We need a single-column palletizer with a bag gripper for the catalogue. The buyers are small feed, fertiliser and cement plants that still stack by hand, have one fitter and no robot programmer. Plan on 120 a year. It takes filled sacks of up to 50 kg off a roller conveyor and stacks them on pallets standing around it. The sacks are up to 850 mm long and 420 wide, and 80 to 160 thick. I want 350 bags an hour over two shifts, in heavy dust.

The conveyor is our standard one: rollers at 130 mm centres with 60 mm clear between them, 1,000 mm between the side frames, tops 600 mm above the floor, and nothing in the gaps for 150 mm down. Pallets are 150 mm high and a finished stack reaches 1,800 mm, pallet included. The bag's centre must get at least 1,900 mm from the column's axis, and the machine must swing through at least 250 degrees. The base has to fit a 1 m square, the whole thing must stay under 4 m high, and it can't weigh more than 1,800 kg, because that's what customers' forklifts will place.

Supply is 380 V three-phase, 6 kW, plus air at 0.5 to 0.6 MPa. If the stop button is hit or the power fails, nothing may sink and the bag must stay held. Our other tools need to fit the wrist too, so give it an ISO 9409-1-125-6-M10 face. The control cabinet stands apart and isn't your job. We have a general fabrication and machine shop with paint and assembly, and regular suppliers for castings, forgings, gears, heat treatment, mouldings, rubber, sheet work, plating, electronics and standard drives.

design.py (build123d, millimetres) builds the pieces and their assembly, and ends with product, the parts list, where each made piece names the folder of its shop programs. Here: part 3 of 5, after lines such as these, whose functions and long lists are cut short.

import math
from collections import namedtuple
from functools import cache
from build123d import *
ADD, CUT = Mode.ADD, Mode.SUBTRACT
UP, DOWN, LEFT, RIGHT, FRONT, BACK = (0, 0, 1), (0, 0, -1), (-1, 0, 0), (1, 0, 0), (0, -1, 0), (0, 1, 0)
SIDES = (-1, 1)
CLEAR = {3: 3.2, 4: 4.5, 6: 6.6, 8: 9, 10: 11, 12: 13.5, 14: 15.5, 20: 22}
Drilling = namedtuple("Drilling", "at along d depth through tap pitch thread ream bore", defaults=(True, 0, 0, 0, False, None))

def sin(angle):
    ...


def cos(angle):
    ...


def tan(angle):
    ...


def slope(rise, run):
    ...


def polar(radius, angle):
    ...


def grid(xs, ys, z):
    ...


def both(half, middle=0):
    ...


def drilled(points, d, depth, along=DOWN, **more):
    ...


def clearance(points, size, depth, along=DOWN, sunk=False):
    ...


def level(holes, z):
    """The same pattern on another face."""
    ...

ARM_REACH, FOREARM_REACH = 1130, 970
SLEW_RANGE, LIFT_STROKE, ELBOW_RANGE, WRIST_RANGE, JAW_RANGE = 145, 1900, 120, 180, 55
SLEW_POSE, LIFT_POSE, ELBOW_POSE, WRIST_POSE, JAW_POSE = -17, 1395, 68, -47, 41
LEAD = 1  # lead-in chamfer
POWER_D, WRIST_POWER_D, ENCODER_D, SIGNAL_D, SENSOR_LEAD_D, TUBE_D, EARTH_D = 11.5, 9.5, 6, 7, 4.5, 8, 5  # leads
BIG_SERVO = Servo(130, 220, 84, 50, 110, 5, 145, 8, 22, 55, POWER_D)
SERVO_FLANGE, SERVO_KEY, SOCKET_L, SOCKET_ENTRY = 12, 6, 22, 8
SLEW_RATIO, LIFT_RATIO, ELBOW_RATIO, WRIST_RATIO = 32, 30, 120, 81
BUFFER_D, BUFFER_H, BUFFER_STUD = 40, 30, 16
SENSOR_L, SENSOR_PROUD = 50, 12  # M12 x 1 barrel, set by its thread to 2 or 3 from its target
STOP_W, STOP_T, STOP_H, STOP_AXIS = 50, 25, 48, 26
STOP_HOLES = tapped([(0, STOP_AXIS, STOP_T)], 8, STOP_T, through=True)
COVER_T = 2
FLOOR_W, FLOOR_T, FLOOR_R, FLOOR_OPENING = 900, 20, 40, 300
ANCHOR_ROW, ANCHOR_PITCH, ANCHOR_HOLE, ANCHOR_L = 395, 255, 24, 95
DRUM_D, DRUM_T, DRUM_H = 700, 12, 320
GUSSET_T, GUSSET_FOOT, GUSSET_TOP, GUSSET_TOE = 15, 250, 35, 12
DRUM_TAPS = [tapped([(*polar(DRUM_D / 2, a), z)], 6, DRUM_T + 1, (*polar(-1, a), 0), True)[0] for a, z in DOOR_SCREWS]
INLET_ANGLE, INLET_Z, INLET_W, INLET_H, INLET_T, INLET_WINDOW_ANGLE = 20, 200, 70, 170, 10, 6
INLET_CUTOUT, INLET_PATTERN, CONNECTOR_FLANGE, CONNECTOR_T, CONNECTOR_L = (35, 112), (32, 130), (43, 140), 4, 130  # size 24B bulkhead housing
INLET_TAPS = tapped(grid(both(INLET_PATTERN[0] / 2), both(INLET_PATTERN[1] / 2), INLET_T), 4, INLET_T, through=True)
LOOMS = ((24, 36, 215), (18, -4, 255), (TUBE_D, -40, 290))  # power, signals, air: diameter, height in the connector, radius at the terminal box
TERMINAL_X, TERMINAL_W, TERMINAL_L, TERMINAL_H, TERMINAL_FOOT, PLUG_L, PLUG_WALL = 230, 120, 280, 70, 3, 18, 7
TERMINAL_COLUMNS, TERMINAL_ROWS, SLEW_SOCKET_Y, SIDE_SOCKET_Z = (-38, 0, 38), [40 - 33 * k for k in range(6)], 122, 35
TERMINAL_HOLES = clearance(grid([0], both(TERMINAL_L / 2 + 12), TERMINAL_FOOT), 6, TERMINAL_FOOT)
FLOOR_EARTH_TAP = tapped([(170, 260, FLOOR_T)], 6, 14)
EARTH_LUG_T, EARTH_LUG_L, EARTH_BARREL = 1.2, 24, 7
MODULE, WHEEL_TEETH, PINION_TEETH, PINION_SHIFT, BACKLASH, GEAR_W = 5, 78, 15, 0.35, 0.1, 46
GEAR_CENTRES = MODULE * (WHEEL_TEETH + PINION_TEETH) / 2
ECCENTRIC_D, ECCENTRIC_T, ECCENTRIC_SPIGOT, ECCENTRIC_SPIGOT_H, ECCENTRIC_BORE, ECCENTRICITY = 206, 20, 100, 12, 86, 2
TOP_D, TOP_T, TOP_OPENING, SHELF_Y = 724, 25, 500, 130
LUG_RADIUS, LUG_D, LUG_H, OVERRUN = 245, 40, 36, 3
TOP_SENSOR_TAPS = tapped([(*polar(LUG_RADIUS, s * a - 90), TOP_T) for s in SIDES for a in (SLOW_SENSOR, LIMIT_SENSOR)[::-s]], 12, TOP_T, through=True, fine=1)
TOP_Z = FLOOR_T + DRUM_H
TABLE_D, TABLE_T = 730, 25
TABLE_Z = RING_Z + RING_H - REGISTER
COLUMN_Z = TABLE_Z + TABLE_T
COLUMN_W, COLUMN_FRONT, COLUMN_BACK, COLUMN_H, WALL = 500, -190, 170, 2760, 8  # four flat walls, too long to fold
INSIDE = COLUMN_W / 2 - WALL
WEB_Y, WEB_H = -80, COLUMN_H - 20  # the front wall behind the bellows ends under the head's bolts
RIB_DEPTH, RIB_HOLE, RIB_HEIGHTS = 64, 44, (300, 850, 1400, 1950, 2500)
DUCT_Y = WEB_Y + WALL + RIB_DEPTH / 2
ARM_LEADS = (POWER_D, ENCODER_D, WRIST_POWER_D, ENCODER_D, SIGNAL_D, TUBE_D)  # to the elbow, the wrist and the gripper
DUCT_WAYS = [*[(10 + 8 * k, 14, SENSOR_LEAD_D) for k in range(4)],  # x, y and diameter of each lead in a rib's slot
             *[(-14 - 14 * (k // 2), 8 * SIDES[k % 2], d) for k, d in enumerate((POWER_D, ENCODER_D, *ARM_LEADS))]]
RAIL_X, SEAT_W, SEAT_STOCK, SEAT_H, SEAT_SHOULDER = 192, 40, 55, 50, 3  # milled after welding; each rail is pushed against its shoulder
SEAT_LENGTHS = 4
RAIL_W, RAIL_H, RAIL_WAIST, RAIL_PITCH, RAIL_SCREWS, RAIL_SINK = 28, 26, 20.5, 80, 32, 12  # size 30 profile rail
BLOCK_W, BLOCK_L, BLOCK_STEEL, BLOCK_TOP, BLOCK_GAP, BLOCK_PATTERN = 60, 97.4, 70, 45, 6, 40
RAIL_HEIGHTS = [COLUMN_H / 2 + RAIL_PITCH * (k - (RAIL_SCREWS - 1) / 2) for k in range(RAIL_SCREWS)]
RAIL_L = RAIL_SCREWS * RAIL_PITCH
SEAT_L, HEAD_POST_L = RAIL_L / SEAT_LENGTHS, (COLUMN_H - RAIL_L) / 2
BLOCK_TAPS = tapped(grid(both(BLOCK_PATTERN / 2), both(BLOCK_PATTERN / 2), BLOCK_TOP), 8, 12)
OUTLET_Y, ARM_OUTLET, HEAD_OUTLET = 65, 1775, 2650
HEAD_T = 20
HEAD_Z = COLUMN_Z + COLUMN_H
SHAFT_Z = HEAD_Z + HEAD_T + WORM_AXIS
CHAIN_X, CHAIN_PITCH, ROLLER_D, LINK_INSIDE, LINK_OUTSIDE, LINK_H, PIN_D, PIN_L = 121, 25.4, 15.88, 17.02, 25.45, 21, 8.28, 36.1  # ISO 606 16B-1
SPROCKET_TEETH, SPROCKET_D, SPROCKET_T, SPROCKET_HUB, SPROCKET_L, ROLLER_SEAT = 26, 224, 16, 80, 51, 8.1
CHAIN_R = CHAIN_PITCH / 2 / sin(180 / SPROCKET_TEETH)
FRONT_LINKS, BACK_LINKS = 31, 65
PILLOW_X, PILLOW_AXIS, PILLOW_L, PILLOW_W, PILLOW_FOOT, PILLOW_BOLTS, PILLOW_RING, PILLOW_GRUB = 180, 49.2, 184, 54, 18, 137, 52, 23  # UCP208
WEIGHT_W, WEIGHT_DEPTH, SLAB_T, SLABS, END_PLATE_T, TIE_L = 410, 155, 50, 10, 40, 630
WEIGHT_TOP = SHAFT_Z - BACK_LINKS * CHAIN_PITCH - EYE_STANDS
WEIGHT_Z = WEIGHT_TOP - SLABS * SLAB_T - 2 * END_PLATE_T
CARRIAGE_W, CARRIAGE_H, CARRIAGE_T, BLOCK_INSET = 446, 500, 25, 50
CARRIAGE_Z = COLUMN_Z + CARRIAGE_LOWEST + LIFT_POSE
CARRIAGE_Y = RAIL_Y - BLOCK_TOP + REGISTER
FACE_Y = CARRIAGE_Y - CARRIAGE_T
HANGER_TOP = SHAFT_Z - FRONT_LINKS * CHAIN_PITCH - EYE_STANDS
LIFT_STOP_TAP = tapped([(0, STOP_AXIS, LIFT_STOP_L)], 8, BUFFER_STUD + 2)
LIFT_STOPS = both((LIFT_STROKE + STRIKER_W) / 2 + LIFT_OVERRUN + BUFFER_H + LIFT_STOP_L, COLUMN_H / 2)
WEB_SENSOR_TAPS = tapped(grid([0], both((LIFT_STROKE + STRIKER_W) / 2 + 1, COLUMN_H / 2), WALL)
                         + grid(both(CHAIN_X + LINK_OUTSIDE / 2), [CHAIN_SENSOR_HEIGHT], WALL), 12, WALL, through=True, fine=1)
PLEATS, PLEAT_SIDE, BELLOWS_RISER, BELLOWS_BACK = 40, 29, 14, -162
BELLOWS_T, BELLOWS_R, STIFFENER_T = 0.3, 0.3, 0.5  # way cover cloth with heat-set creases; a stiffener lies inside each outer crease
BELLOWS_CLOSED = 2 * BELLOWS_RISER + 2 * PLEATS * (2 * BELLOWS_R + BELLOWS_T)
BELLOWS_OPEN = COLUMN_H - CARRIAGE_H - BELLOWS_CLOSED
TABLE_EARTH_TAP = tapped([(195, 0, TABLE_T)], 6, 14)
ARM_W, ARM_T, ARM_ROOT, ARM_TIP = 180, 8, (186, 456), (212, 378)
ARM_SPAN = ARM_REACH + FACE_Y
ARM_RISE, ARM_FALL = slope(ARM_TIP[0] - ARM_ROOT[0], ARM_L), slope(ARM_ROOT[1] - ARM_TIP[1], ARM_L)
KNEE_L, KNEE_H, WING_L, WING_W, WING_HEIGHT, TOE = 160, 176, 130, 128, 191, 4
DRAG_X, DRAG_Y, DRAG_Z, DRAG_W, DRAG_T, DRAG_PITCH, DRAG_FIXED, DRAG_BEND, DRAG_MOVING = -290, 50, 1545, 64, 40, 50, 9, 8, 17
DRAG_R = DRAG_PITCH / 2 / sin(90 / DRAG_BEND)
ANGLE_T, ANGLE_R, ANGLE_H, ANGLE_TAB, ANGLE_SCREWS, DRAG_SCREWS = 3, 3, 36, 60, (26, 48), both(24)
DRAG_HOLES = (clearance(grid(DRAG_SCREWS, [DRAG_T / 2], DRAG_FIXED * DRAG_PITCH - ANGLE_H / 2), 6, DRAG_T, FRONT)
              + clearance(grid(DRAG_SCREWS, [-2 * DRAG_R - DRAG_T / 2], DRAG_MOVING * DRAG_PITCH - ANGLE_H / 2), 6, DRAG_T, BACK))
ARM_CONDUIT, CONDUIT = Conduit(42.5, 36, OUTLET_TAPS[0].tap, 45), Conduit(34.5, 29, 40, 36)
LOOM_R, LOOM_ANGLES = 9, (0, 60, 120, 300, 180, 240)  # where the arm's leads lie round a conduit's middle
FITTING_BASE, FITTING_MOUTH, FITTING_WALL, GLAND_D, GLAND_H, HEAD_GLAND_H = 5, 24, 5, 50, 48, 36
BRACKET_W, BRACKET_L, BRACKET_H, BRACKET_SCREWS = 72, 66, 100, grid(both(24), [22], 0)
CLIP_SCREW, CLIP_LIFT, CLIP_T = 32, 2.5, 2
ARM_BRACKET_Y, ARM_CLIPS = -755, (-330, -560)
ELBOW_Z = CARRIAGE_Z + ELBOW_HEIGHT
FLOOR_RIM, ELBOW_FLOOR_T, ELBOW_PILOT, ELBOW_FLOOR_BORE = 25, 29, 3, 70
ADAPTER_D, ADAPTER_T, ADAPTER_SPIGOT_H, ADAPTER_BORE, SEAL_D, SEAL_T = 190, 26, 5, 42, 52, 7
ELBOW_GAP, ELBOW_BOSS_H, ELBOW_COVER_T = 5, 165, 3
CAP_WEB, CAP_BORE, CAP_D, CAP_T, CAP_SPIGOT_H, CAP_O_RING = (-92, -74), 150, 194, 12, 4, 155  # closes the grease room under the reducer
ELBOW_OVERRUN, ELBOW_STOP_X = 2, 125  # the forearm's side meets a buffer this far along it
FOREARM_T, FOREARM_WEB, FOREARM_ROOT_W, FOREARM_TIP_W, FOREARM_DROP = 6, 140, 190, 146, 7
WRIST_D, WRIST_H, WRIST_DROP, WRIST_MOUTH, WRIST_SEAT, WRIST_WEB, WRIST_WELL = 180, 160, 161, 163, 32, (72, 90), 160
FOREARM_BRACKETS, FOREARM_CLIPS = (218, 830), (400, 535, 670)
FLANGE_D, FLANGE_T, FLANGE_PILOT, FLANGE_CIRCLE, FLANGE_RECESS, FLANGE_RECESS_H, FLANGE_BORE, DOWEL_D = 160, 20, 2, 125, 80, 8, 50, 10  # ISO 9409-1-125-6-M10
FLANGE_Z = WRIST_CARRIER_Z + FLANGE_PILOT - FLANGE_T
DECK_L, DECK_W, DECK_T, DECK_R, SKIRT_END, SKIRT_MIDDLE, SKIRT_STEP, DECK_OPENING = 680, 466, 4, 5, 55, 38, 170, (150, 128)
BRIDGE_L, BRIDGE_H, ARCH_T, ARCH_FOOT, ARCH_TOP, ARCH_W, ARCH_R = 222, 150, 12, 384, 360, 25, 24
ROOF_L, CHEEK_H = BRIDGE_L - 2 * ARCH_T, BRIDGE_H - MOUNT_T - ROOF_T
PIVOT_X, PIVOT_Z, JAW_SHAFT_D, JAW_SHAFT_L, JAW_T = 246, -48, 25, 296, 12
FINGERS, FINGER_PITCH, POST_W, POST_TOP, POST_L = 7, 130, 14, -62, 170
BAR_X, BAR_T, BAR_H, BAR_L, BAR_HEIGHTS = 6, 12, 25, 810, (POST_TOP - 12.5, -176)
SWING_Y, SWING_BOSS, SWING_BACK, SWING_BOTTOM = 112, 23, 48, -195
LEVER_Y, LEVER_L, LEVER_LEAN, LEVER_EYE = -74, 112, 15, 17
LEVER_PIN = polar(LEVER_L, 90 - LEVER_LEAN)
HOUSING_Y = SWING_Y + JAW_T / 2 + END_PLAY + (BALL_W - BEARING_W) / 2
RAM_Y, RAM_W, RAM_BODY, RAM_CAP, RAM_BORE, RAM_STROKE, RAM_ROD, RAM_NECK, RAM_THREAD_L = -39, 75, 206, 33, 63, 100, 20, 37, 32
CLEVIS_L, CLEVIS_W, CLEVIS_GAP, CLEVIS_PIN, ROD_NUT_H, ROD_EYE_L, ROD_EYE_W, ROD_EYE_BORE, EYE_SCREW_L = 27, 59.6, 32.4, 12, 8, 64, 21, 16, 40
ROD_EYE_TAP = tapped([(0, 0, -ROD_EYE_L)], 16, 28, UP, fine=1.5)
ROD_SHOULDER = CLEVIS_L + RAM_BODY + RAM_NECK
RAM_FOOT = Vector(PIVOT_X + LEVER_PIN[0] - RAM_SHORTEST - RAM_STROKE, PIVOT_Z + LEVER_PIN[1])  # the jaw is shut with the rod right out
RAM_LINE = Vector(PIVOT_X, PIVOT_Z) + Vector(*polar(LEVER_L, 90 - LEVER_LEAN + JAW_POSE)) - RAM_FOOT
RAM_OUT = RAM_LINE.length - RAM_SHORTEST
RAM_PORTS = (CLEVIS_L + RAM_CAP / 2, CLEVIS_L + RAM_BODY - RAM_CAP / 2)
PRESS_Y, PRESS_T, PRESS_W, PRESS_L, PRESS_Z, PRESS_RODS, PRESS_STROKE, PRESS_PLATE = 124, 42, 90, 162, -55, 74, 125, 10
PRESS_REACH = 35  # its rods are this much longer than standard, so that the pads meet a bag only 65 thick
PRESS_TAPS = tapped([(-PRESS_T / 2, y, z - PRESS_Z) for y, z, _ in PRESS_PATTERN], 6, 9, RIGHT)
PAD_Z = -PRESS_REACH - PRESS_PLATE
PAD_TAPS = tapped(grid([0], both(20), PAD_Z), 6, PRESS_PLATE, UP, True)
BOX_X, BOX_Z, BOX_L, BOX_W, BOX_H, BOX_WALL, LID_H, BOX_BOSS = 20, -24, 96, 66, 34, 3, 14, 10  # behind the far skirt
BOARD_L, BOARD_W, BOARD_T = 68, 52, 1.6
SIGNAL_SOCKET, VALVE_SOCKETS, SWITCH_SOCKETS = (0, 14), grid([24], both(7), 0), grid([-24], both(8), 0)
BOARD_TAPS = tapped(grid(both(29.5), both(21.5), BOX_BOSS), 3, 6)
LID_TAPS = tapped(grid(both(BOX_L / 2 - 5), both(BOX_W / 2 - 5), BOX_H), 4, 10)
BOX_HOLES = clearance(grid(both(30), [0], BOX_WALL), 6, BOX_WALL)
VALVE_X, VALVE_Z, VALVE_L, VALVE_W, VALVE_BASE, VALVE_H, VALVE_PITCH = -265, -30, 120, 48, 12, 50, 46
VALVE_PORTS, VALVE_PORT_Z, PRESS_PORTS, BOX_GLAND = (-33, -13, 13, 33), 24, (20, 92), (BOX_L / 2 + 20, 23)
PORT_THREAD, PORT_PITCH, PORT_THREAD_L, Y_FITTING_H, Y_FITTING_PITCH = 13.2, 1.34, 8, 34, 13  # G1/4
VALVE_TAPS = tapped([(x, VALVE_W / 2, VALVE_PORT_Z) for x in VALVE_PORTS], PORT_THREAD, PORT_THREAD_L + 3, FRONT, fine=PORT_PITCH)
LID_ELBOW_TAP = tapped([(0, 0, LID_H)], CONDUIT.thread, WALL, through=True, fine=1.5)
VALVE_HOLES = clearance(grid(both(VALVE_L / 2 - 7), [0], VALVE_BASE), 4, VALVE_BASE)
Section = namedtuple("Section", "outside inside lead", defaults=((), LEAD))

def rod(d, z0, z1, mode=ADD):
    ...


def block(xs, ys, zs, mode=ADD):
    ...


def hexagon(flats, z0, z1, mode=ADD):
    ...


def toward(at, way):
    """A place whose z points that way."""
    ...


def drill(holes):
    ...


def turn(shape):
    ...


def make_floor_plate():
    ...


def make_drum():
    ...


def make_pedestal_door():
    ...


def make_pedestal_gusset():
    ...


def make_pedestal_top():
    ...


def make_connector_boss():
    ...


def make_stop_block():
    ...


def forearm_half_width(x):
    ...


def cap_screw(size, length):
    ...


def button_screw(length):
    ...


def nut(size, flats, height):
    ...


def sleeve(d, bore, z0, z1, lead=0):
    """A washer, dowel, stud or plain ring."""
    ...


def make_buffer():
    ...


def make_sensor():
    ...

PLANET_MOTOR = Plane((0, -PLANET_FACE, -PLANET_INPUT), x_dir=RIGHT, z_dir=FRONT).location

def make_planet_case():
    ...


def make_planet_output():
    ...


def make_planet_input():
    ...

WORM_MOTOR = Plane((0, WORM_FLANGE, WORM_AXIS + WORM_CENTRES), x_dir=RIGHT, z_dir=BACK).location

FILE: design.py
def rail_outline(play):
    w, n, h = RAIL_W / 2 + play, RAIL_WAIST / 2 + play, RAIL_H
    with BuildSketch(Plane.XZ) as outline:
        half = [(w, 0), (w, 0.45 * h), (n, 0.58 * h), (n, 0.68 * h), (w, 0.8 * h), (w, h + play)]
        Polygon(*half, *[(-x, z) for x, z in reversed(half)], align=None)
    return outline.sketch


def make_rail():
    with BuildPart() as rail:
        extrude(rail_outline(0), RAIL_L / 2, both=True)
        drill(drilled([(0, h - COLUMN_H / 2, RAIL_H) for h in RAIL_HEIGHTS], CLEAR[8], RAIL_H, bore=(14, RAIL_SINK)))
    return rail.part


def make_guide_block():
    with BuildPart() as guide:
        block(both(BLOCK_W / 2), both(BLOCK_STEEL / 2), (BLOCK_GAP, BLOCK_TOP))
        block(both(BLOCK_W / 2 - 1), both(BLOCK_L / 2), (BLOCK_GAP, BLOCK_TOP - 2))
        extrude(rail_outline(0.08), BLOCK_L, both=True, mode=CUT)
        drill(BLOCK_TAPS)
    return guide.part


def link_places(pins):
    """A place for each link of a chain in the plane x = 0: x along the link, z along its pins."""
    return [Plane((a + b) / 2, x_dir=b - a, z_dir=RIGHT).location for a, b in zip(pins, pins[1:])]


def chain_link(inside, outside, round_d, round_l, bore=0):
    with BuildPart() as link:
        with BuildSketch(Plane.XY.offset(inside / 2), Plane.XY.offset(-outside / 2)):
            SlotCenterToCenter(CHAIN_PITCH, LINK_H)
        extrude(amount=(outside - inside) / 2)
        with GridLocations(CHAIN_PITCH, 0, 2, 1):
            rod(round_d, *both(round_l / 2))
            if bore:
                rod(bore, *both(outside), CUT)
    return link.part.solid()


def make_lift_chain():
    """Open: from the carriage over the sprocket, whose axis is x, to the counterweight."""
    pins = [*[Vector(0, -CHAIN_R, -k * CHAIN_PITCH) for k in range(FRONT_LINKS, 0, -1)],
            *[Vector(0, *polar(CHAIN_R, 180 - k * 360 / SPROCKET_TEETH)) for k in range(SPROCKET_TEETH // 2)],
            *[Vector(0, CHAIN_R, -k * CHAIN_PITCH) for k in range(BACK_LINKS + 1)]]
    links = chain_link(LINK_OUTSIDE + 0.1, LINK_OUTSIDE + 6.3, PIN_D, PIN_L), chain_link(LINK_INSIDE, LINK_OUTSIDE, ROLLER_D, LINK_INSIDE, PIN_D + 0.1)
    return Part(Compound([links[k % 2].moved(place) for k, place in enumerate(link_places(pins))]).wrapped)


def make_drag_chain():
    """The fixed leg stands on the origin; the bend hangs below it."""
    pins = [*[Vector(0, 0, k * DRAG_PITCH) for k in range(DRAG_FIXED, 0, -1)],
            *[Vector(0, -DRAG_R, 0) + Vector(0, *polar(DRAG_R, -k * 180 / DRAG_BEND)) for k in range(DRAG_BEND)],
            *[Vector(0, -2 * DRAG_R, k * DRAG_PITCH) for k in range(DRAG_MOVING + 1)]]
    room, places = both(DRAG_T / 2 - 3), link_places(pins)
    with BuildPart() as link:
        block(both(DRAG_PITCH / 2 - 5), both(DRAG_T / 2), both(DRAG_W / 2))
        block(both(DRAG_PITCH), room, room, CUT)
        for side in SIDES:
            block((side * 11, side * DRAG_PITCH), both(DRAG_T), room, CUT)  # windows between the cross bars
    with BuildPart() as chain:
        with Locations(*places):
            add(link.part)
        with Locations(*[toward(pin + Vector(x, 0, 0), RIGHT) for pin in pins[1:-1] for x in DRAG_SCREWS]):
            Cylinder(DRAG_T / 2 - 1, 12)  # knuckles
        drill(DRAG_HOLES)
    return chain.part


# ---------------------------------------------------------------- bought fittings and pneumatics

def gland(size, bore, d, height, thread_l):
    with BuildPart() as body:
        turn(Section([(size, -thread_l, 0), (d - 6, 0, height / 2), (d, height / 2, height)]))
        hexagon(d - 2, 0, 8)
        rod(bore, -thread_l, height, CUT)
    return body.part


def make_base_connector():
    with BuildPart() as plug:
        with BuildSketch():
            RectangleRounded(*CONNECTOR_FLANGE, 3)
        extrude(amount=CONNECTOR_T)
        with BuildSketch():
            RectangleRounded(CONNECTOR_FLANGE[0], INLET_CUTOUT[1] + 8, 6)
        extrude(amount=CONNECTOR_L - 30)
        turn(Section([(50, CONNECTOR_L - 40, CONNECTOR_L)]))  # the hood's gland
        drill(clearance(level(INLET_TAPS, CONNECTOR_T), 4, CONNECTOR_T))
    return plug.part


def terminal_sockets():
    """Place and lead diameter of each socket, by where the leads go."""
    def on_top(x, y, d):
        return Pos(x, y, TERMINAL_H), d

    return {"connector": [on_top(r * cos(INLET_ANGLE) - TERMINAL_X, r * sin(INLET_ANGLE), d) for d, _, r in LOOMS],
            "column": [on_top(TERMINAL_COLUMNS[k % 2], TERMINAL_ROWS[k // 2], d) for k, (_, _, d) in enumerate(DUCT_WAYS)],
            "motor": [on_top(x, SLEW_SOCKET_Y, d) for x, d in zip(TERMINAL_COLUMNS, (POWER_D, ENCODER_D))],
            "sensors": [(toward((-TERMINAL_W / 2, y, SIDE_SOCKET_Z), LEFT), SENSOR_LEAD_D) for y in TERMINAL_ROWS[:1:-1]],
            "earth": [(toward((TERMINAL_COLUMNS[0], TERMINAL_L / 2, SIDE_SOCKET_Z), BACK), EARTH_D), on_top(TERMINAL_COLUMNS[2], TERMINAL_ROWS[1], EARTH_D)]}


def make_terminal_box():
    with BuildPart() as box:
        with BuildSketch():
            RectangleRounded(TERMINAL_W, TERMINAL_L, 8)
        extrude(amount=TERMINAL_H)
        block(both(20), both(TERMINAL_L / 2 + 22), (0, TERMINAL_FOOT))
        for sockets in terminal_sockets().values():
            for place, d in sockets:
                with Locations(place):
                    rod(d + 2 * PLUG_WALL, 0, PLUG_L)
        drill(TERMINAL_HOLES)
    return box.part


def make_earth_lug():
    with BuildPart() as lug:
        rod(12, 0, EARTH_LUG_T)
        block((0, EARTH_LUG_L - 8), both(3), (0, EARTH_LUG_T))
        with Locations(toward((0, 0, EARTH_BARREL / 2 + 0.2), RIGHT)):
            rod(EARTH_BARREL, EARTH_LUG_L - 12, EARTH_LUG_L)
        rod(CLEAR[6], 0, EARTH_LUG_T, CUT)
    return lug.part


def screw_plug(size, length, key):
    with BuildPart() as stopper:
        turn(Section([(size, -length, 0)]))
        hexagon(key, -length / 2, 0, CUT)
    return stopper.part


def make_rib_grommet():
    """Slit to each hole; it grips the leads and hangs on its flange."""
    with BuildPart() as grommet:
        for lap, z0, z1 in ((0.6, -2, WALL), (10, WALL, WALL + 4)):
            with BuildSketch(Plane.XY.offset(z0)):
                SlotOverall(3 * RIB_HOLE + lap, RIB_HOLE + lap)
            extrude(amount=z1 - z0)
        drill([Drilling((x, y, WALL + 4), DOWN, d, 2 * WALL) for x, y, d in DUCT_WAYS])
    return grommet.part


def conduit_elbow(c):
    """Screwed in along z; it sweeps round to a mouth that opens toward +x."""
    with BuildPart() as elbow:
        with BuildLine(Plane.XZ) as middle:
            FilletPolyline((0, -WALL), (0, FITTING_BASE + c.bend), (c.bend + FITTING_MOUTH, FITTING_BASE + c.bend), radius=c.bend)
        with BuildSketch(Plane.XY.offset(-WALL)):
            Circle(c.d / 2 + 2)
            Circle(c.bore / 2, mode=CUT)
        sweep(path=middle.wire())
        turn(Section([(c.thread, -WALL, 0), (c.thread + 6, 0, FITTING_BASE - 1)], [(c.d, -WALL, FITTING_BASE - 1)], 0))
        with BuildSketch(Plane.YZ.offset(c.bend + 1)), Locations((0, FITTING_BASE + c.bend)):
            Circle(c.d / 2 + FITTING_WALL)
            Circle(c.d / 2, mode=CUT)
        extrude(amount=FITTING_MOUTH - 1)
    return elbow.part


def conduit_clip(c):
    axis = c.d / 2 + CLIP_LIFT
    with BuildPart() as clip:
        with BuildSketch(Plane.YZ):
            Rectangle(CLIP_SCREW + 9, CLIP_T, align=Align.MIN)
            with Locations((0, axis)):
                Circle(axis - 0.2)
                Circle(c.d / 2 + 0.2, mode=CUT)
        extrude(amount=8, both=True)
        drill(clearance([(0, CLIP_SCREW, CLIP_T)], 6, CLIP_T))
    return clip.part


def make_jaw_cylinder():
    """Along +x from the pin of its rear clevis, with a speed valve in each port."""
    half, front = RAM_W / 2, CLEVIS_L + RAM_BODY
    with BuildPart() as body:
        with BuildSketch(Plane.YZ.offset(CLEVIS_L), Plane.YZ.offset(front - RAM_CAP)):
            RectangleRounded(RAM_W, RAM_W, 6.5)
        extrude(amount=RAM_CAP)
        with BuildSketch(Plane.YZ.offset(CLEVIS_L)):
            RectangleRounded(RAM_W - 3, RAM_W - 3, 8)
            with PolarLocations(half - 1.5, 4):
                Rectangle(6, 5.2, mode=CUT)  # slots for the piston switches
        extrude(amount=RAM_BODY)
        block((CLEVIS_L - 10, CLEVIS_L), both(half - 2), both(half - 2))
        with BuildSketch(Plane.XZ), Locations((CLEVIS_L / 2, 0)):
            SlotCenterToCenter(CLEVIS_L, 26)
        extrude(amount=CLEVIS_W / 2, both=True)
        block((-20, CLEVIS_L - 10), both(CLEVIS_GAP / 2), both(half), CUT)
        with Locations(*grid(RAM_PORTS, [0], 0)):
            rod(16, half, half + 16)
        with Locations(toward((0, 0, 0), RIGHT)):
            rod(40, front, front + 27)
            rod(RAM_BORE, CLEVIS_L + RAM_CAP, front - RAM_CAP, CUT)
            rod(RAM_ROD + 0.1, front - RAM_CAP, front + 27, CUT)
        drill(drilled([(0, -half, 0)], CLEVIS_PIN, RAM_W, BACK))
    return body.part


def make_jaw_piston():
    start, end = CLEVIS_L + RAM_CAP + 0.1, CLEVIS_L + RAM_BODY - RAM_CAP - RAM_STROKE - 0.1
    with BuildPart() as piston:
        turn(Section([(RAM_BORE - 0.1, start, end), (RAM_ROD, end, ROD_SHOULDER), (16, ROD_SHOULDER, ROD_SHOULDER + RAM_THREAD_L)], lead=0.5))
    return piston.part


def make_rod_eye():
    with BuildPart() as eye:
        rod(22, -ROD_EYE_L, -16)
        hexagon(22, -ROD_EYE_L, 8 - ROD_EYE_L)
        with Locations(toward((0, 0, 0), BACK)):
            rod(38, -7.5, 7.5)
            rod(22, *both(ROD_EYE_W / 2))
            rod(ROD_EYE_BORE, *both(ROD_EYE_W), CUT)
        drill(ROD_EYE_TAP)
    return eye.part


def make_press_cylinder():
    with BuildPart() as body:
        with BuildSketch():
            RectangleRounded(PRESS_T, PRESS_W, 3)
            with GridLocations(0, PRESS_RODS, 1, 2):
                Circle(6.05, mode=CUT)
            with GridLocations(PRESS_T, 16, 2, 2):
                Rectangle(8, 5, mode=CUT)  # switch slots
        extrude(amount=PRESS_L)
        rod(12.1, 0, 20, CUT)
        rod(25, 14.9, PRESS_STROKE + 25.1, CUT)
        drill(PRESS_TAPS)
    return body.part


def make_press_slide():
    with BuildPart() as slide:
        block(both(PRESS_T / 2 - 2), both(PRESS_W / 2 - 1), (PAD_Z, -PRESS_REACH))
        turn(Section([(12, -PRESS_REACH, PRESS_STROKE + 15), (24.9, PRESS_STROKE + 15, PRESS_STROKE + 25)], lead=0))
        with GridLocations(0, PRESS_RODS, 1, 2):
            rod(12, -PRESS_REACH, PRESS_L + 15)
        drill(PAD_TAPS)
    return slide.part


def make_junction_box():
    with BuildPart() as box:
        with BuildSketch():
            RectangleRounded(BOX_L, BOX_W, 5)
        extrude(amount=BOX_H)
        extrude(box_room(BOX_WALL), BOX_H, mode=CUT)
        with Locations(*level(BOARD_TAPS, 0)):
            rod(7, 0, BOX_BOSS)
        for way in (LEFT, RIGHT):
            with Locations(toward((0, 0, BOX_GLAND[1]), way)):
                rod(20, BOX_L / 2 - 1, BOX_GLAND[0])  # cable glands
                rod(15, BOX_L / 2 - 5, BOX_GLAND[0], CUT)
        drill(BOARD_TAPS + LID_TAPS + BOX_HOLES)
    return box.part


def box_room(z):
    with BuildSketch(Plane.XY.offset(z)) as room:
        Rectangle(BOX_L - 2 * BOX_WALL, BOX_W - 2 * BOX_WALL)
        with Locations(*level(LID_TAPS, 0)):
            RectangleRounded(10, 10, 3, mode=CUT)
    return room.sketch


def make_junction_lid():
    with BuildPart() as lid:
        with BuildSketch():
            RectangleRounded(BOX_L, BOX_W, 5)
        extrude(amount=LID_H)
        extrude(box_room(0), LID_H - WALL, mode=CUT)
        drill(clearance(level(LID_TAPS, LID_H), 4, LID_H) + LID_ELBOW_TAP)
    return lid.part


def make_valve_block():
    with BuildPart() as valves:
        block(both(VALVE_L / 2), both(VALVE_W / 2), (0, VALVE_BASE))
        with GridLocations(VALVE_PITCH, 0, 2, 1):
            block(both(20), both(VALVE_W / 2), (0, VALVE_H - 14))
            for x in both(9.5):
                block(both(8.5, x), both(14), (0, VALVE_H + 2))  # coils
            block(both(14), both(10), (VALVE_H, VALVE_H + 10))  # their plug
        with Locations(*[toward((x, -VALVE_W / 2, VALVE_PORT_Z), FRONT) for x in both(VALVE_PITCH / 2)]):
            rod(11, 0, 20)  # silencers
        drill(VALVE_HOLES + VALVE_TAPS)
    return valves.part


def make_y_fitting():
    with BuildPart() as fitting:
        rod(PORT_THREAD, -PORT_THREAD_L, Y_FITTING_H / 2)
        hexagon(14, 0, 7)
        with BuildSketch(Plane.XY.offset(Y_FITTING_H / 2)):
            SlotCenterToCenter(Y_FITTING_PITCH, 12, rotation=90)
        extrude(amount=Y_FITTING_H / 2)
    return fitting.part


# ---------------------------------------------------------------- where the links stand

def facing(x, y, z):
    """An upright plate whose thickness runs toward the front."""
    return Pos(x, y, z) * Plane.XZ.location


def sideways(x, y, z):
    """An upright plate whose thickness runs toward the right."""
    return Pos(x, y, z) * Plane.YZ.location


def over(place, holes, grip=None):
    """Where the screws of these holes bear: over what they clamp, or on the counterbore's floor."""
    return [place * toward(hole.at, -Vector(hole.along)) * Pos(0, 0, -hole.bore[1] if grip is None else grip) for hole in holes]


def over_all(places, holes, grip=None):
    return [seat for place in places for seat in over(place, holes, grip)]


FLIP, ROLL, ABOUT = Rot(180, 0, 0), Rot(0, 180, 0), Rot(0, 0, 180)
PEDESTAL = Rot(0, 0, -SLEW_POSE)
DRUM = PEDESTAL * Pos(0, 0, FLOOR_T)
TOP = PEDESTAL * Pos(0, 0, TOP_Z) * ABOUT  # the slew motor points at the door
ANCHORS = [PEDESTAL * half * Pos(x, y, 0) for half in (Pos(), ABOUT)
           for x, y in ((-ANCHOR_ROW, ANCHOR_PITCH), (-ANCHOR_ROW, -ANCHOR_PITCH), (-ANCHOR_PITCH, -ANCHOR_ROW), (0, -ANCHOR_ROW))]
INLET = DRUM * Rot(0, 0, INLET_ANGLE) * sideways(DRUM_D / 2, 0, INLET_Z)
TERMINALS = DRUM * Pos(TERMINAL_X, 0, 0)
ECCENTRIC = TOP * Pos(ECCENTRICITY, GEAR_CENTRES, -ECCENTRIC_T)
PLANET = ECCENTRIC * Pos(-ECCENTRICITY, 0, 0)
PINION_PHASE = Rot(0, 0, 270 + (90 - SLEW_POSE) * WHEEL_TEETH / PINION_TEETH + 180 / PINION_TEETH)
SLEW_MOTOR = PLANET * PLANET_MOTOR
STOPS = [TOP * Rot(0, 0, s * (SLEW_RANGE + OVERRUN))
         * Plane((s * (LUG_D / 2 + BUFFER_H + STOP_T), -LUG_RADIUS, TOP_T), (0, -s, 0), (-s, 0, 0)).location for s in SIDES]
LIFT_ENDS = [Pos(0, WEB_Y, COLUMN_Z + LIFT_STOPS[0]) * ABOUT, Pos(0, WEB_Y, COLUMN_Z + LIFT_STOPS[1]) * FLIP]
TABLE = Pos(0, 0, TABLE_Z)
EARTHS = [PEDESTAL * Pos(FLOOR_EARTH_TAP[0].at) * Rot(0, 0, -90), TABLE * Pos(TABLE_EARTH_TAP[0].at) * ABOUT]
RIBS = [Pos(0, DUCT_Y, COLUMN_Z + h) for h in RIB_HEIGHTS]
LEFT_WALL, FRONT_WALL, BACK_WALL = sideways(-COLUMN_W / 2, 0, COLUMN_Z), facing(0, WEB_Y + WALL, COLUMN_Z), facing(0, COLUMN_BACK, COLUMN_Z)
SEATS = [facing(x, WEB_Y, COLUMN_Z + HEAD_POST_L + k * SEAT_L) for x in both(RAIL_X) for k in range(SEAT_LENGTHS)]
SLEW_SENSORS, LIFT_SENSORS = over(TOP, TOP_SENSOR_TAPS, 0), over(FRONT_WALL, WEB_SENSOR_TAPS, 0)
HEAD = Pos(0, 0, HEAD_Z)
GEARBOX = HEAD * Pos(0, 0, HEAD_T)
LIFT_MOTOR = GEARBOX * WORM_MOTOR
SHAFT = sideways(0, 0, SHAFT_Z)
SPROCKETS = [SHAFT * half * Pos(0, 0, -CHAIN_X - SPROCKET_T / 2) for half in (Pos(), FLIP)]
PILLOW_RINGS = [SHAFT * half * Pos(0, 0, PILLOW_X) for half in (ROLL, Pos())]
CHAIN_ENDS = [Pos(x, y, z) for y, z in ((-CHAIN_R, HANGER_TOP), (CHAIN_R, WEIGHT_TOP)) for x in both(CHAIN_X)]
END_PLATES = [Pos(0, 0, WEIGHT_Z + END_PLATE_T) * ROLL, Pos(0, 0, WEIGHT_TOP - END_PLATE_T)]
CARRIAGE = facing(0, CARRIAGE_Y, CARRIAGE_Z)
ARM_LEFT = sideways(-ARM_W / 2, FACE_Y, CARRIAGE_Z)
ARM_TOP = Pos(0, FACE_Y, CARRIAGE_Z + ARM_ROOT[1]) * Rot(ARM_FALL, 0, 0) * Pos(0, 0, -ARM_T)
ARM_BOTTOM = Pos(0, FACE_Y, CARRIAGE_Z + ARM_ROOT[0]) * Rot(-ARM_RISE, 0, 0)
WINGS = [Pos(0, FACE_Y, CARRIAGE_Z + WING_HEIGHT + ARM_T / 2), ARM_TOP * Pos(0, -ARM_T * tan(ARM_FALL), ARM_T / 2)]
ELBOW_STOP_Y = forearm_half_width(ELBOW_STOP_X - BUFFER_D / 2) + BUFFER_H + STOP_T
ELBOW_STOPS = [ARM_BOTTOM * Pos(0, -ARM_SPAN / cos(ARM_RISE), 0) * Rot(0, 0, s * (ELBOW_RANGE + ELBOW_OVERRUN))
               * Plane((s * ELBOW_STOP_Y, -ELBOW_STOP_X, 0), (0, s, 0), (-s, 0, 0)).location for s in SIDES]
DRAG = Pos(DRAG_X, DRAG_Y, DRAG_Z)
ELBOW = Pos(0, -ARM_REACH, ELBOW_Z)
ADAPTER = ELBOW * Pos(0, 0, ELBOW_FLOOR_T)
ELBOW_MOTOR = ADAPTER * Pos(0, 0, ADAPTER_T)
FOREARM = ELBOW * Rot(0, 0, ELBOW_POSE - 90)
ELBOW_BOSS = FOREARM * Pos(0, 0, -ELBOW_GAP)
CAP = ELBOW_BOSS * Pos(0, 0, CAP_WEB[0])
FOREARM_TOP = FOREARM * Pos(0, 0, -FOREARM_DROP - FOREARM_T)
WRIST = FOREARM * Pos(FOREARM_REACH, 0, -WRIST_DROP)
WRIST_MOTOR = WRIST * Pos(0, 0, WRIST_WEB[1])
FLANGE = WRIST * Pos(0, 0, FLANGE_Z) * Rot(0, 0, WRIST_POSE)
WRIST_CARRIER = FLANGE * Pos(0, 0, FLANGE_T - FLANGE_PILOT) * FLIP
BRACKETS = [ARM_TOP * Pos(0, ARM_BRACKET_Y, ARM_T) * Rot(0, 0, -90), *[FOREARM_TOP * Pos(x, 0, FOREARM_T) for x in FOREARM_BRACKETS]]
ARM_CLIP_PLACES = [ARM_TOP * Pos(0, y, ARM_T) * Rot(0, 0, -90) for y in ARM_CLIPS]
CLIP_PLACES = [FOREARM_TOP * Pos(x, 0, FOREARM_T) for x in FOREARM_CLIPS]
DECK = FLANGE * Pos(0, 0, -BRIDGE_H)
ROOF = DECK * Pos(0, 0, CHEEK_H)
HALVES = [DECK, DECK * ABOUT]  # the gripper's two halves are alike
PIVOTS = [half * Pos(PIVOT_X, 0, PIVOT_Z) for half in HALVES]
JAWS = [pivot * Rot(0, -JAW_POSE, 0) for pivot in PIVOTS]
BEARINGS = [pivot * half * facing(0, -HOUSING_Y, 0) for pivot in PIVOTS for half in (Pos(), ABOUT)]
FINGER_ROW = [FINGER_PITCH * (k - (FINGERS - 1) / 2) for k in range(FINGERS)]
SWING_ARMS = [jaw * facing(0, y + JAW_T / 2, 0) for jaw in JAWS for y in both(SWING_Y)]
BARS = [jaw * sideways(BAR_X, 0, z) for jaw in JAWS for z in BAR_HEIGHTS]
LEVER_PINS = [jaw * toward((LEVER_PIN[0], LEVER_Y + JAW_T / 2, LEVER_PIN[1]), BACK) for jaw in JAWS]
RAMS = [half * Pos(RAM_FOOT.X, RAM_Y, RAM_FOOT.Y) * Rot(0, -slope(RAM_LINE.Y, RAM_LINE.X), 0) for half in HALVES]
PISTONS = [ram * Pos(RAM_OUT, 0, 0) * Rot(0, 90, 0) for ram in RAMS]
PRESSES = [DECK * Pos(0, y, PRESS_Z) * ABOUT for y in both(PRESS_Y)]
BOX, VALVES = (DECK * Plane((x, DECK_W / 2, z), LEFT, BACK).location for x, z in ((BOX_X, BOX_Z), (VALVE_X, VALVE_Z)))
Y_FITTINGS = [VALVES * Plane(hole.at, RIGHT, BACK).location for hole in VALVE_TAPS]
WALL_ELBOW, BOX_ELBOW = Plane((-COLUMN_W / 2, OUTLET_Y, COLUMN_Z + ARM_OUTLET), DOWN, LEFT).location, BOX * Pos(0, 0, BOX_H + LID_H) * ABOUT

BODY_OF = {}


def placed(name, bodies, shape, *places):
    """The copies of a piece, shared evenly and in turn among the bodies named."""
    bodies = bodies.split(", ")
    BODY_OF.update({f"{name}-{k + 1}": bodies[k * len(bodies) // len(places)] for k in range(len(places))})
    return [place * shape for place in places]


# ---------------------------------------------------------------- words for the product

WHITE, BLACK, GREEN, PRIMER, MOTOR_PAINT = "#f1f0eb paint", "#1e1d21 paint", "#58c6a2 paint", "grey paint", "#38383c paint"
CLOTH, BRIGHT = "#2a282c plastic", "stainless steel"

STAINLESS, ALLOY, CARBON, ALUMINIUM, RUBBER = "stainless steel 304", "alloy steel 42CrMo4", "steel C45", "aluminium 6061-T6", "rubber NBR"
SPRING_STEEL = "spring steel"
SERVO_2000 = "AC servo motor 130 frame, 380 V 2 kW, 9.55 N m, 2000 rpm, 17-bit multi-turn absolute encoder, brake 20 N m"
SERVO_1500 = "AC servo motor 130 frame, 380 V 1.5 kW, 7.16 N m, 2000 rpm, 17-bit multi-turn absolute encoder, brake 12 N m"
SERVO_750 = "AC servo motor 80 frame, 380 V 750 W, 2.39 N m, 3000 rpm, 17-bit multi-turn absolute encoder, shaft seal, brake 3.2 N m"
PLANET_NAME = f"right-angle planetary gearbox 160 frame, {SLEW_RATIO}:1, 800 N m, splined shaft in taper roller bearings for 18 kN radial"
WORM_NAME = f"worm gearbox size 110, {LIFT_RATIO}:1, hollow shaft 42, servo flange 130"
ELBOW_NAME = f"cycloidal reducer size 100 with main bearings, {ELBOW_RATIO}:1, 1000 N m, tilting moment 2800 N m"
WRIST_NAME = f"cycloidal reducer size 42 with main bearings, {WRIST_RATIO}:1, 412 N m, tilting moment 1660 N m"
RING_NAME = "four-point ball slewing ring bearing 716 x 572 x 56, sealed"
RAIL_NAME = "profile rail and carriage 30, standard, 2560 long, two blocks, 38.7 kN"
PILLOW_NAME = "housed ball bearing unit, cast foot, shaft 40, 49.2 high, bolts 137 apart, 29 kN"
RAM_NAME = "air cylinder 63 x 100 with rear clevis, speed valves and two piston switches, 1870 N at 6 bar"
BALL_NAME = "spherical plain bearing GE25, 25 x 42 x 20, PTFE lined, 51 kN"
PRESS_NAME = "guided air cylinder 25 x 125, three rods, 295 N at 6 bar"
BELLOWS_NAME = (f"pleated way cover of {BELLOWS_T} mm PU-coated cloth, {CARRIAGE_W} wide, {PLEATS} pleats with {STIFFENER_T} mm stiffeners, "
                f"{BELLOWS_CLOSED:.0f} closed, {BELLOWS_OPEN:.0f} open")
SHEATH, RED_TUBE, BLUE_TUBE = "black rubber", "#d8342a plastic", "#2f8fd8 plastic"
SENSOR_LEAD, EARTH_WIRE = (SENSOR_LEAD_D, "grey rubber"), (EARTH_D, "#8fb823 plastic")
MOTOR_LEADS = [(side, (d, SHEATH)) for side, d in zip(SIDES, (POWER_D, ENCODER_D))]
BOX_NAME = "die-cast junction box 96 x 66 x 48, IP65, with two glands"


def made(folder, finish, material="mild steel S235", **more):
    return {"folder": folder, "material": material, "finish": finish, **more}


def bought(name, material, finish, grams, threads=None):
    return {"bought": name, "material": material, "finish": finish, "grams": grams, **({"threads": threads} if threads else {})}


def standard(name, finish="zinc steel"):
    return {"bought": name, "finish": finish}


def male(d, pitch, z0, z1):
    return [{"male": True, "d": d, "pitch": pitch, "from": [0, 0, z0], "to": [0, 0, z1]}]


def female(holes):
    return [{"male": False, "d": h.tap, "pitch": h.pitch, "from": h.at, "to": tuple(Vector(h.at) + Vector(h.along) * h.thread)} for h in holes if h.tap]


def fits(size, *seats):
    """The tolerance of round faces (diameter, z) about a piece's axis."""
    return [{"at": [0, -d / 2, z], "size": size} for d, z in seats]


def point(place, x=0, y=0, z=0):
    return list((place * Pos(x, y, z)).position)


def way(place, direction=UP):
    return list(Vector(point(place, *direction)) - place.position)


def every(*names):
    """All copies of the pieces named; a copy's or a group's own name stands for itself."""
    return [copy for name in names for copy in [c for c in BODY_OF if c.rpartition("-")[0] == name] or [name]]


def share(k, *names):
    """The first (0) or second (1) half of the copies of each piece."""
    return [copy for name in names for n, copy in enumerate(every(name)) if 2 * n // len(every(name)) == k]


def first(*names):
    return {"put": every(*names)}


def put(direction, travel, *names):
    return {"put": every(*names), "from": direction, "travel": travel}


def led(place, moves, *names):
    return {"put": every(*names), "path": [way(place, move) for move in moves]}


def group(name, *steps):
    return {"group": name, "steps": list(steps)}


def joined(how, name, *others):
    return [[a, b, how] for a in every(name) for b in every(*others)]


def paired(how, one, other):
    return [[a, b, how] for a, b in zip(every(one), every(other))]


def joint(name, kind, on, moves, place, axis=UP, span=None):
    return {"name": name, "type": kind, "on": on, "moves": moves, "at": point(place), "axis": way(place, axis), **({"range": span} if span else {})}


def via(body, place, *stations):
    """Stations (x, y, z, heading) of a cable, in the coordinates of a place on that body."""
    return [[body, point(place, x, y, z), list(Vector(way(place, heading)).normalized())] for x, y, z, heading in stations]


def cable(d, finish, *runs):
    return {"d": d, "finish": finish, "through": [station for run in runs for station in run]}


def plug(body, place, m, side):
    """A lead's end in a motor's power (-1) or encoder (1) plug."""
    return via(body, place, *[(side * m.frame / 6, m.frame / 2 + SOCKET_L - deep, m.length - 22, FRONT) for deep in (0, SOCKET_ENTRY)])


def sensor_end(body, place):
    return via(body, place, *[(0, 0, SENSOR_PROUD - SENSOR_L + deep, UP) for deep in (0, SOCKET_ENTRY)])


def earth_end(body, place):
    return via(body, place, (EARTH_LUG_L, 0, EARTH_BARREL / 2, RIGHT))


def terminal(kind, k, heading=UP):
    return via("pedestal", TERMINALS * terminal_sockets()[kind][k][0], (0, 0, PLUG_L, heading))


def loom(k):
    """From the back of the base connector down into the terminal box."""
    d, height, radius = LOOMS[k]
    bend = DRUM_D / 2 - DRUM_T - radius
    return cable(d, RED_TUBE if d == TUBE_D else SHEATH,
                 via("pedestal", INLET, (0, height, INLET_T, DOWN), (0, height, -DRUM_T, DOWN), (0, height - bend, -DRUM_T - bend, FRONT)), terminal("connector", k, DOWN))


def slew_lead(side, lead):
    k = SIDES.index(side)
    return cable(*lead, terminal("motor", k), via("pedestal", TERMINALS, (TERMINAL_COLUMNS[k], SLEW_SOCKET_Y, 215, UP), (-125, SLEW_SOCKET_Y, 305 + 10 * side, LEFT)),
                 plug("pedestal", SLEW_MOTOR, BIG_SERVO, side))


def slew_sensor_lead(k, place):
    """Over the floor, under the slew gearbox, and up."""
    x = -TOP_SENSOR_TAPS[k].at[0]
    return cable(*SENSOR_LEAD, terminal("sensors", k), via("pedestal", DRUM, (min(x - 20, 120), -150, SIDE_SOCKET_Z + 10, (0, -1, 0.4))),
                 via("pedestal", place, (0, 0, -190, UP)), sensor_end("pedestal", place))


def riser(k, height):
    """From a socket of the terminal box, in a slack bow through the slew wheel's bore, and up through the ribs to that height."""
    column, row, x, y = TERMINAL_COLUMNS[k % 2], TERMINAL_ROWS[k // 2], DUCT_WAYS[k][0], DUCT_Y + DUCT_WAYS[k][1]
    return (terminal("column", k) + via("pedestal", TERMINALS, (column, row, 170, UP), (-120, 0.8 * row, 252 + 14 * (k % 2), LEFT))
            + via("column", TABLE, (0.9 * x, 0.9 * y, -40, UP), (x, y, 140, UP), (x, y, TABLE_T + height, UP)))


def abreast(run, radius, angle):
    """The stations of a lead that lies off the middle of a run, without a twist; at the first station, angle 0 is above it."""
    before = Vector(run[0][2])
    off, stations = Vector(0, 0, radius).rotate(Axis((0, 0, 0), before), angle), []
    for body, at, heading in run:
        ahead = Vector(heading)
        off -= (before + ahead) * (off.dot(ahead) / (1 + before.dot(ahead)))
        stations.append([body, list(Vector(at) + off), heading])
        before = ahead
    return stations


def outlet(height):
    """Across behind the front wall, along the left wall inside the guard, and into that wall."""
    bend = ARM_CONDUIT.bend
    return via("column", Pos(0, 0, COLUMN_Z + height), (2 * bend - INSIDE, DUCT_Y, 0, LEFT), (bend - INSIDE, DUCT_Y + bend, 0, BACK),
               (bend - INSIDE, OUTLET_Y - bend, 0, BACK), (-INSIDE, OUTLET_Y, 0, LEFT))


def sensor_lead(k, place):
    x, y, z = point(place, z=SENSOR_PROUD - SENSOR_L)
    last_rib = max(h for h in RIB_HEIGHTS if h < z - COLUMN_Z)
    return cable(*SENSOR_LEAD, riser(k, last_rib + 14), via("column", Pos(), (x, y + 18, z - 18, UP)), sensor_end("column", place))


def lift_lead(side, lead):
    run = (outlet(HEAD_OUTLET) + via("column", LEFT_WALL, (OUTLET_Y, HEAD_OUTLET, -HEAD_GLAND_H, DOWN))
           + via("column", HEAD, (-368, 190, 0, (0, 1, 0.9)), (-200, 350, 115, (1, 0.1, 0.1)), (-85, 358, 105, RIGHT)))
    return cable(*lead, riser(4 + SIDES.index(side), HEAD_OUTLET - 100), abreast(run, 5, 90 + 90 * side), plug("column", LIFT_MOTOR, BIG_SERVO, side))


@cache
def arm_runs():
    """The middle of the arm's loom, stretch by stretch, each with its conduit or None."""
    def bend_ends(body, place, c, sense):
        return via(body, place, (0, 0, FITTING_BASE, (0, 0, sense)), (c.bend, 0, FITTING_BASE + c.bend, (sense, 0, 0)))[::sense]

    def mouth(body, place, c, sense):
        return via(body, place, (c.bend + FITTING_MOUTH, 0, FITTING_BASE + c.bend, (sense, 0, 0)))

    def clipped(body, places, bracket, c):
        axis = c.d / 2 + CLIP_LIFT
        return [via(body, at, (0, 0, axis, RIGHT))[0] for at in places] + via(body, bracket, (-120, 0, axis, RIGHT), (-45, 0, axis + 16, (1, 0, 0.45)))

    under, top = BRACKET_H - 11, BRACKET_H + GLAND_H
    return [(None, outlet(ARM_OUTLET) + bend_ends("column", WALL_ELBOW, ARM_CONDUIT, 1)),
            (ARM_CONDUIT, mouth("column", WALL_ELBOW, ARM_CONDUIT, 1) + via("column", DRAG, (0, 0, DRAG_FIXED * DRAG_PITCH, DOWN))),
            (None, via("column", DRAG, (0, 0, 0, DOWN), (0, -DRAG_R, 1 - DRAG_R, FRONT), (0, -2 * DRAG_R, 0, UP))),
            (ARM_CONDUIT, via("carriage", DRAG, (0, -2 * DRAG_R, DRAG_MOVING * DRAG_PITCH, UP))
             + via("carriage", ARM_TOP, (-160, -50, 64, (1, -0.35, 0))) + clipped("carriage", ARM_CLIP_PLACES, BRACKETS[0], ARM_CONDUIT)),
            (None, via("carriage", BRACKETS[0], (0, 0, under, UP))),
            (CONDUIT, via("carriage", BRACKETS[0], (0, 0, top, UP)) + via("carriage", ELBOW, (-12, 52, 450, (0.3, -1, 0)))
             + via("forearm", FOREARM, (118, -8, 365, (1, 0.05, -0.65))) + via("forearm", BRACKETS[1], (0, 0, top, DOWN))),
            (CONDUIT, via("forearm", BRACKETS[1], (0, 0, under, DOWN), (80, 0, CONDUIT.d / 2 + CLIP_LIFT, RIGHT)) + clipped("forearm", CLIP_PLACES, BRACKETS[2], CONDUIT)),
            (None, via("forearm", BRACKETS[2], (0, 0, under, UP))),
            (CONDUIT, via("forearm", BRACKETS[2], (0, 0, top, UP)) + via("forearm", FOREARM, (960, 14, 260, (1, 0.1, 0)))
             + via("gripper", DECK, (125, 190, 500, (0.6, 0.8, -0.7)), (300, 400, 130, DOWN), (170, DECK_W / 2 + BOX_H + LID_H + FITTING_BASE + CONDUIT.bend, BOX_Z, LEFT))
             + mouth("gripper", BOX_ELBOW, CONDUIT, -1)),
            (None, bend_ends("gripper", BOX_ELBOW, CONDUIT, -1))]


def arm_lead(k, finish, *ends):
    """The elbow's two leads leave the loom where the arm's conduit ends, the wrist's where the forearm's ends; signals and air go on to the gripper."""
    run = [station for _, stretch in arm_runs()[:(4, 7, 10)[k // 2]] for station in stretch]
    return cable(ARM_LEADS[k], finish, riser(6 + k, ARM_OUTLET - 100), abreast(run, LOOM_R, LOOM_ANGLES[k]), *ends)


def gripper_lines():
    """The signal lead to the board, air and coil leads from the junction box to the valves, two tubes to each cylinder, and a lead to each jaw cylinder's switches."""
    def socket(at, heading=UP):
        return via("gripper", BOX, (*at[:2], BOX_BOSS + BOARD_T + 2, heading))

    def gland_end(side, off, above=0):
        return via("gripper", BOX, *[(side * x, off, BOX_GLAND[1] + above, (side, 0, 0)) for x in (BOX_L / 2 - 8, BOX_GLAND[0])])

    def tube(port, twin, *runs):
        return cable(6, (RED_TUBE, BLUE_TUBE)[port % 2], via("gripper", Y_FITTINGS[port], (0, -twin * Y_FITTING_PITCH / 2, Y_FITTING_H, UP)), *runs)

    def over_deck(*stations):
        return via("gripper", DECK, *stations)

    def ram_port(k, end):
        side = SIDES[k]
        return via("gripper", RAMS[k], (RAM_PORTS[end] + 8 * side, 0, RAM_W / 2 + 10, (-side, 0, 0)))

    return [arm_lead(4, "grey rubber", socket(SIGNAL_SOCKET, DOWN)),
            arm_lead(5, RED_TUBE, gland_end(1, -3), via("gripper", VALVES, (-43, -8, VALVE_PORT_Z + 4, RIGHT))),
            *[cable(3, SHEATH, socket(at), gland_end(1, 4, 2 * side),
                    via("gripper", VALVES, (-90, 14, 70, (1, 0, 0.3)), (VALVE_PITCH / 2 * side - 20, 3, 82 + 3 * side, RIGHT),
                        (VALVE_PITCH / 2 * side, 0, VALVE_H + 10, DOWN)))
              for side, at in zip(SIDES, VALVE_SOCKETS)],
            tube(2, -1, over_deck((-215, 130, 122, (0.4, -1, 0)), (-180, 10, 122, FRONT)), ram_port(0, 0)),
            tube(3, -1, over_deck((-200, 115, 114, (0.7, -1, 0)), (-90, 0, 112, (1, -0.3, 0))), ram_port(0, 1)),
            tube(2, 1, over_deck((-190, 135, 106, (0.8, -1, 0)), (-70, 60, 112, RIGHT), (40, 56, 112, RIGHT)), ram_port(1, 0)),
            tube(3, 1, over_deck((-210, 150, 100, (0.8, -1, 0.1)), (-130, 55, 106, (1, -0.8, 0))), ram_port(1, 1)),
            *[tube(port, -1, over_deck((-165, 170, 65 + 20 * port, (1, -0.9, 0)), (-PRESS_T / 2, PRESS_Y, z, RIGHT))) for port, z in enumerate(PRESS_PORTS)],
            *[tube(port, 1, over_deck((-165 - 8 * port, 110, 132, (0.15, -1, 0)), (-160 - 8 * port, -50, 132, FRONT), (-PRESS_T / 2, -PRESS_Y, z, RIGHT)))
              for port, z in enumerate(PRESS_PORTS)],
            *[cable(4, SHEATH, socket(SWITCH_SOCKETS[k]), gland_end(-1, 3 * side, 3),
                    over_deck((140, 250, 20, UP), (140, 120, 100 - 5 * side, FRONT), (120, 70, 118, (-1, -1, 0))),
                    via("gripper", RAMS[k], (RAM_PORTS[1] - 30 - 50 * k, 0, RAM_W / 2, (side, 0, -0.6)))) for k, side in enumerate(SIDES)]]


def jaw_steps(k):
    """A comb is welded, its arms go on the shaft, and the jaw is offered up under the deck."""
    jaw, inward, along, against = JAWS[k], way(JAWS[k], LEFT), way(JAWS[k], BACK), way(JAWS[k], FRONT)
    seats = [step for n, side in ((2 * k + 1, against), (2 * k + 2, along)) for step in (
        group(f"seat {n}", first(f"Bearing seat-{n}"), put([-v for v in side], 30, f"Jaw bearing-{n}", f"Jaw bearing ball-{n}")), put(side, 40, f"@seat {n}"))]
    return [group(f"jaw {k + 1}", first(*share(k, "Finger bar")), put(inward, 30, *share(k, "Finger post")), put(way(jaw, DOWN), 70, *share(k, "Finger")),
                  put(way(jaw, RIGHT), 80, *share(k, "Swing arm", "Jaw lever")), put(inward, 30, *share(k, "Bar screw")),
                  put(along, 300, *share(k, "Jaw shaft")), put(inward, 20, *share(k, "Swing set screw")), *seats),
            put(way(HALVES[k], (0.4, 0, -1)), 200, f"@jaw {k + 1}")]


def ram_steps(k):
    ram, n = RAMS[k], k + 1
    return [group(f"ram {n}", first(f"Jaw cylinder-{n}", f"Jaw piston-{n}"), put(way(ram, RIGHT), 40, f"Rod nut-{n}"), put(way(ram, RIGHT), 40, f"Rod eye-{n}")),
            led(HALVES[k], [(30, 0, 0), (0, 0, 6), (520, 0, 0)], f"@ram {n}")]


if __name__ == "__main__":
    assembly = Compound(children=[
        # pedestal and slew drive
        *placed("Floor plate", "pedestal", make_floor_plate(), PEDESTAL),  # Floor plate
        *placed("Drum", "pedestal", make_drum(), DRUM),  # Drum
        *placed("Pedestal gusset", "pedestal", make_pedestal_gusset(),
                *[DRUM * Rot(0, 0, 45 + 90 * k) * facing(DRUM_D / 2, GUSSET_T / 2, 0) for k in range(4)]),  # Pedestal gusset
        *placed("Pedestal top", "pedestal", make_pedestal_top(), TOP),  # Pedestal top
        *placed("Connector boss", "pedestal", make_connector_boss(), INLET),  # Connector boss
        *placed("Base connector", "pedestal", make_base_connector(), INLET * Pos(0, 0, INLET_T)),  # Base connector
        *placed("Connector screw", "pedestal", cap_screw(4, 12), *over(INLET, INLET_TAPS, CONNECTOR_T)),  # Connector screw
        *placed("Terminal box", "pedestal", make_terminal_box(), TERMINALS),  # Terminal box
        *placed("Terminal box screw", "pedestal", cap_screw(6, 12), *over(TERMINALS, TERMINAL_HOLES, 0)),  # Terminal box screw
        *placed("Pedestal door", "pedestal", make_pedestal_door(), DRUM),  # Pedestal door
        *placed("Door screw", "pedestal", button_screw(12), *over(DRUM, DRUM_TAPS, COVER_T)),  # Door screw
        *placed("Anchor stud", "pedestal", sleeve(20, 0, -ANCHOR_L, 0, LEAD), *[at * Pos(0, 0, ANCHOR_L) for at in ANCHORS]),  # Anchor stud
        *placed("Anchor washer", "pedestal", sleeve(37, 21, 0, 3), *[at * Pos(0, 0, FLOOR_T) for at in ANCHORS]),  # Anchor washer
        *placed("Anchor nut", "pedestal", nut(20, 30, 18), *[at * Pos(0, 0, FLOOR_T + 3) for at in ANCHORS]),  # Anchor nut
        *placed("Stop block", "pedestal", make_stop_block(), *STOPS),  # Stop block
        *placed("Buffer", "pedestal, column, carriage", make_buffer(),
                *over_all(STOPS, STOP_HOLES, 0), *over_all(LIFT_ENDS, LIFT_STOP_TAP, 0), *over_all(ELBOW_STOPS, STOP_HOLES, 0)),  # Buffer
        *placed("Limit sensor", "pedestal, column", make_sensor(), *SLEW_SENSORS, *LIFT_SENSORS),  # Limit sensor
        *placed("Slew gearbox", "pedestal", make_planet_case(), PLANET),  # Slew gearbox
        *placed("Slew gearbox output", "slew pinion", make_planet_output(), PLANET * PINION_PHASE),  # Slew gearbox output
        *placed("Slew gearbox input", "slew rotor", make_planet_input(), SLEW_MOTOR),  # Slew gearbox input
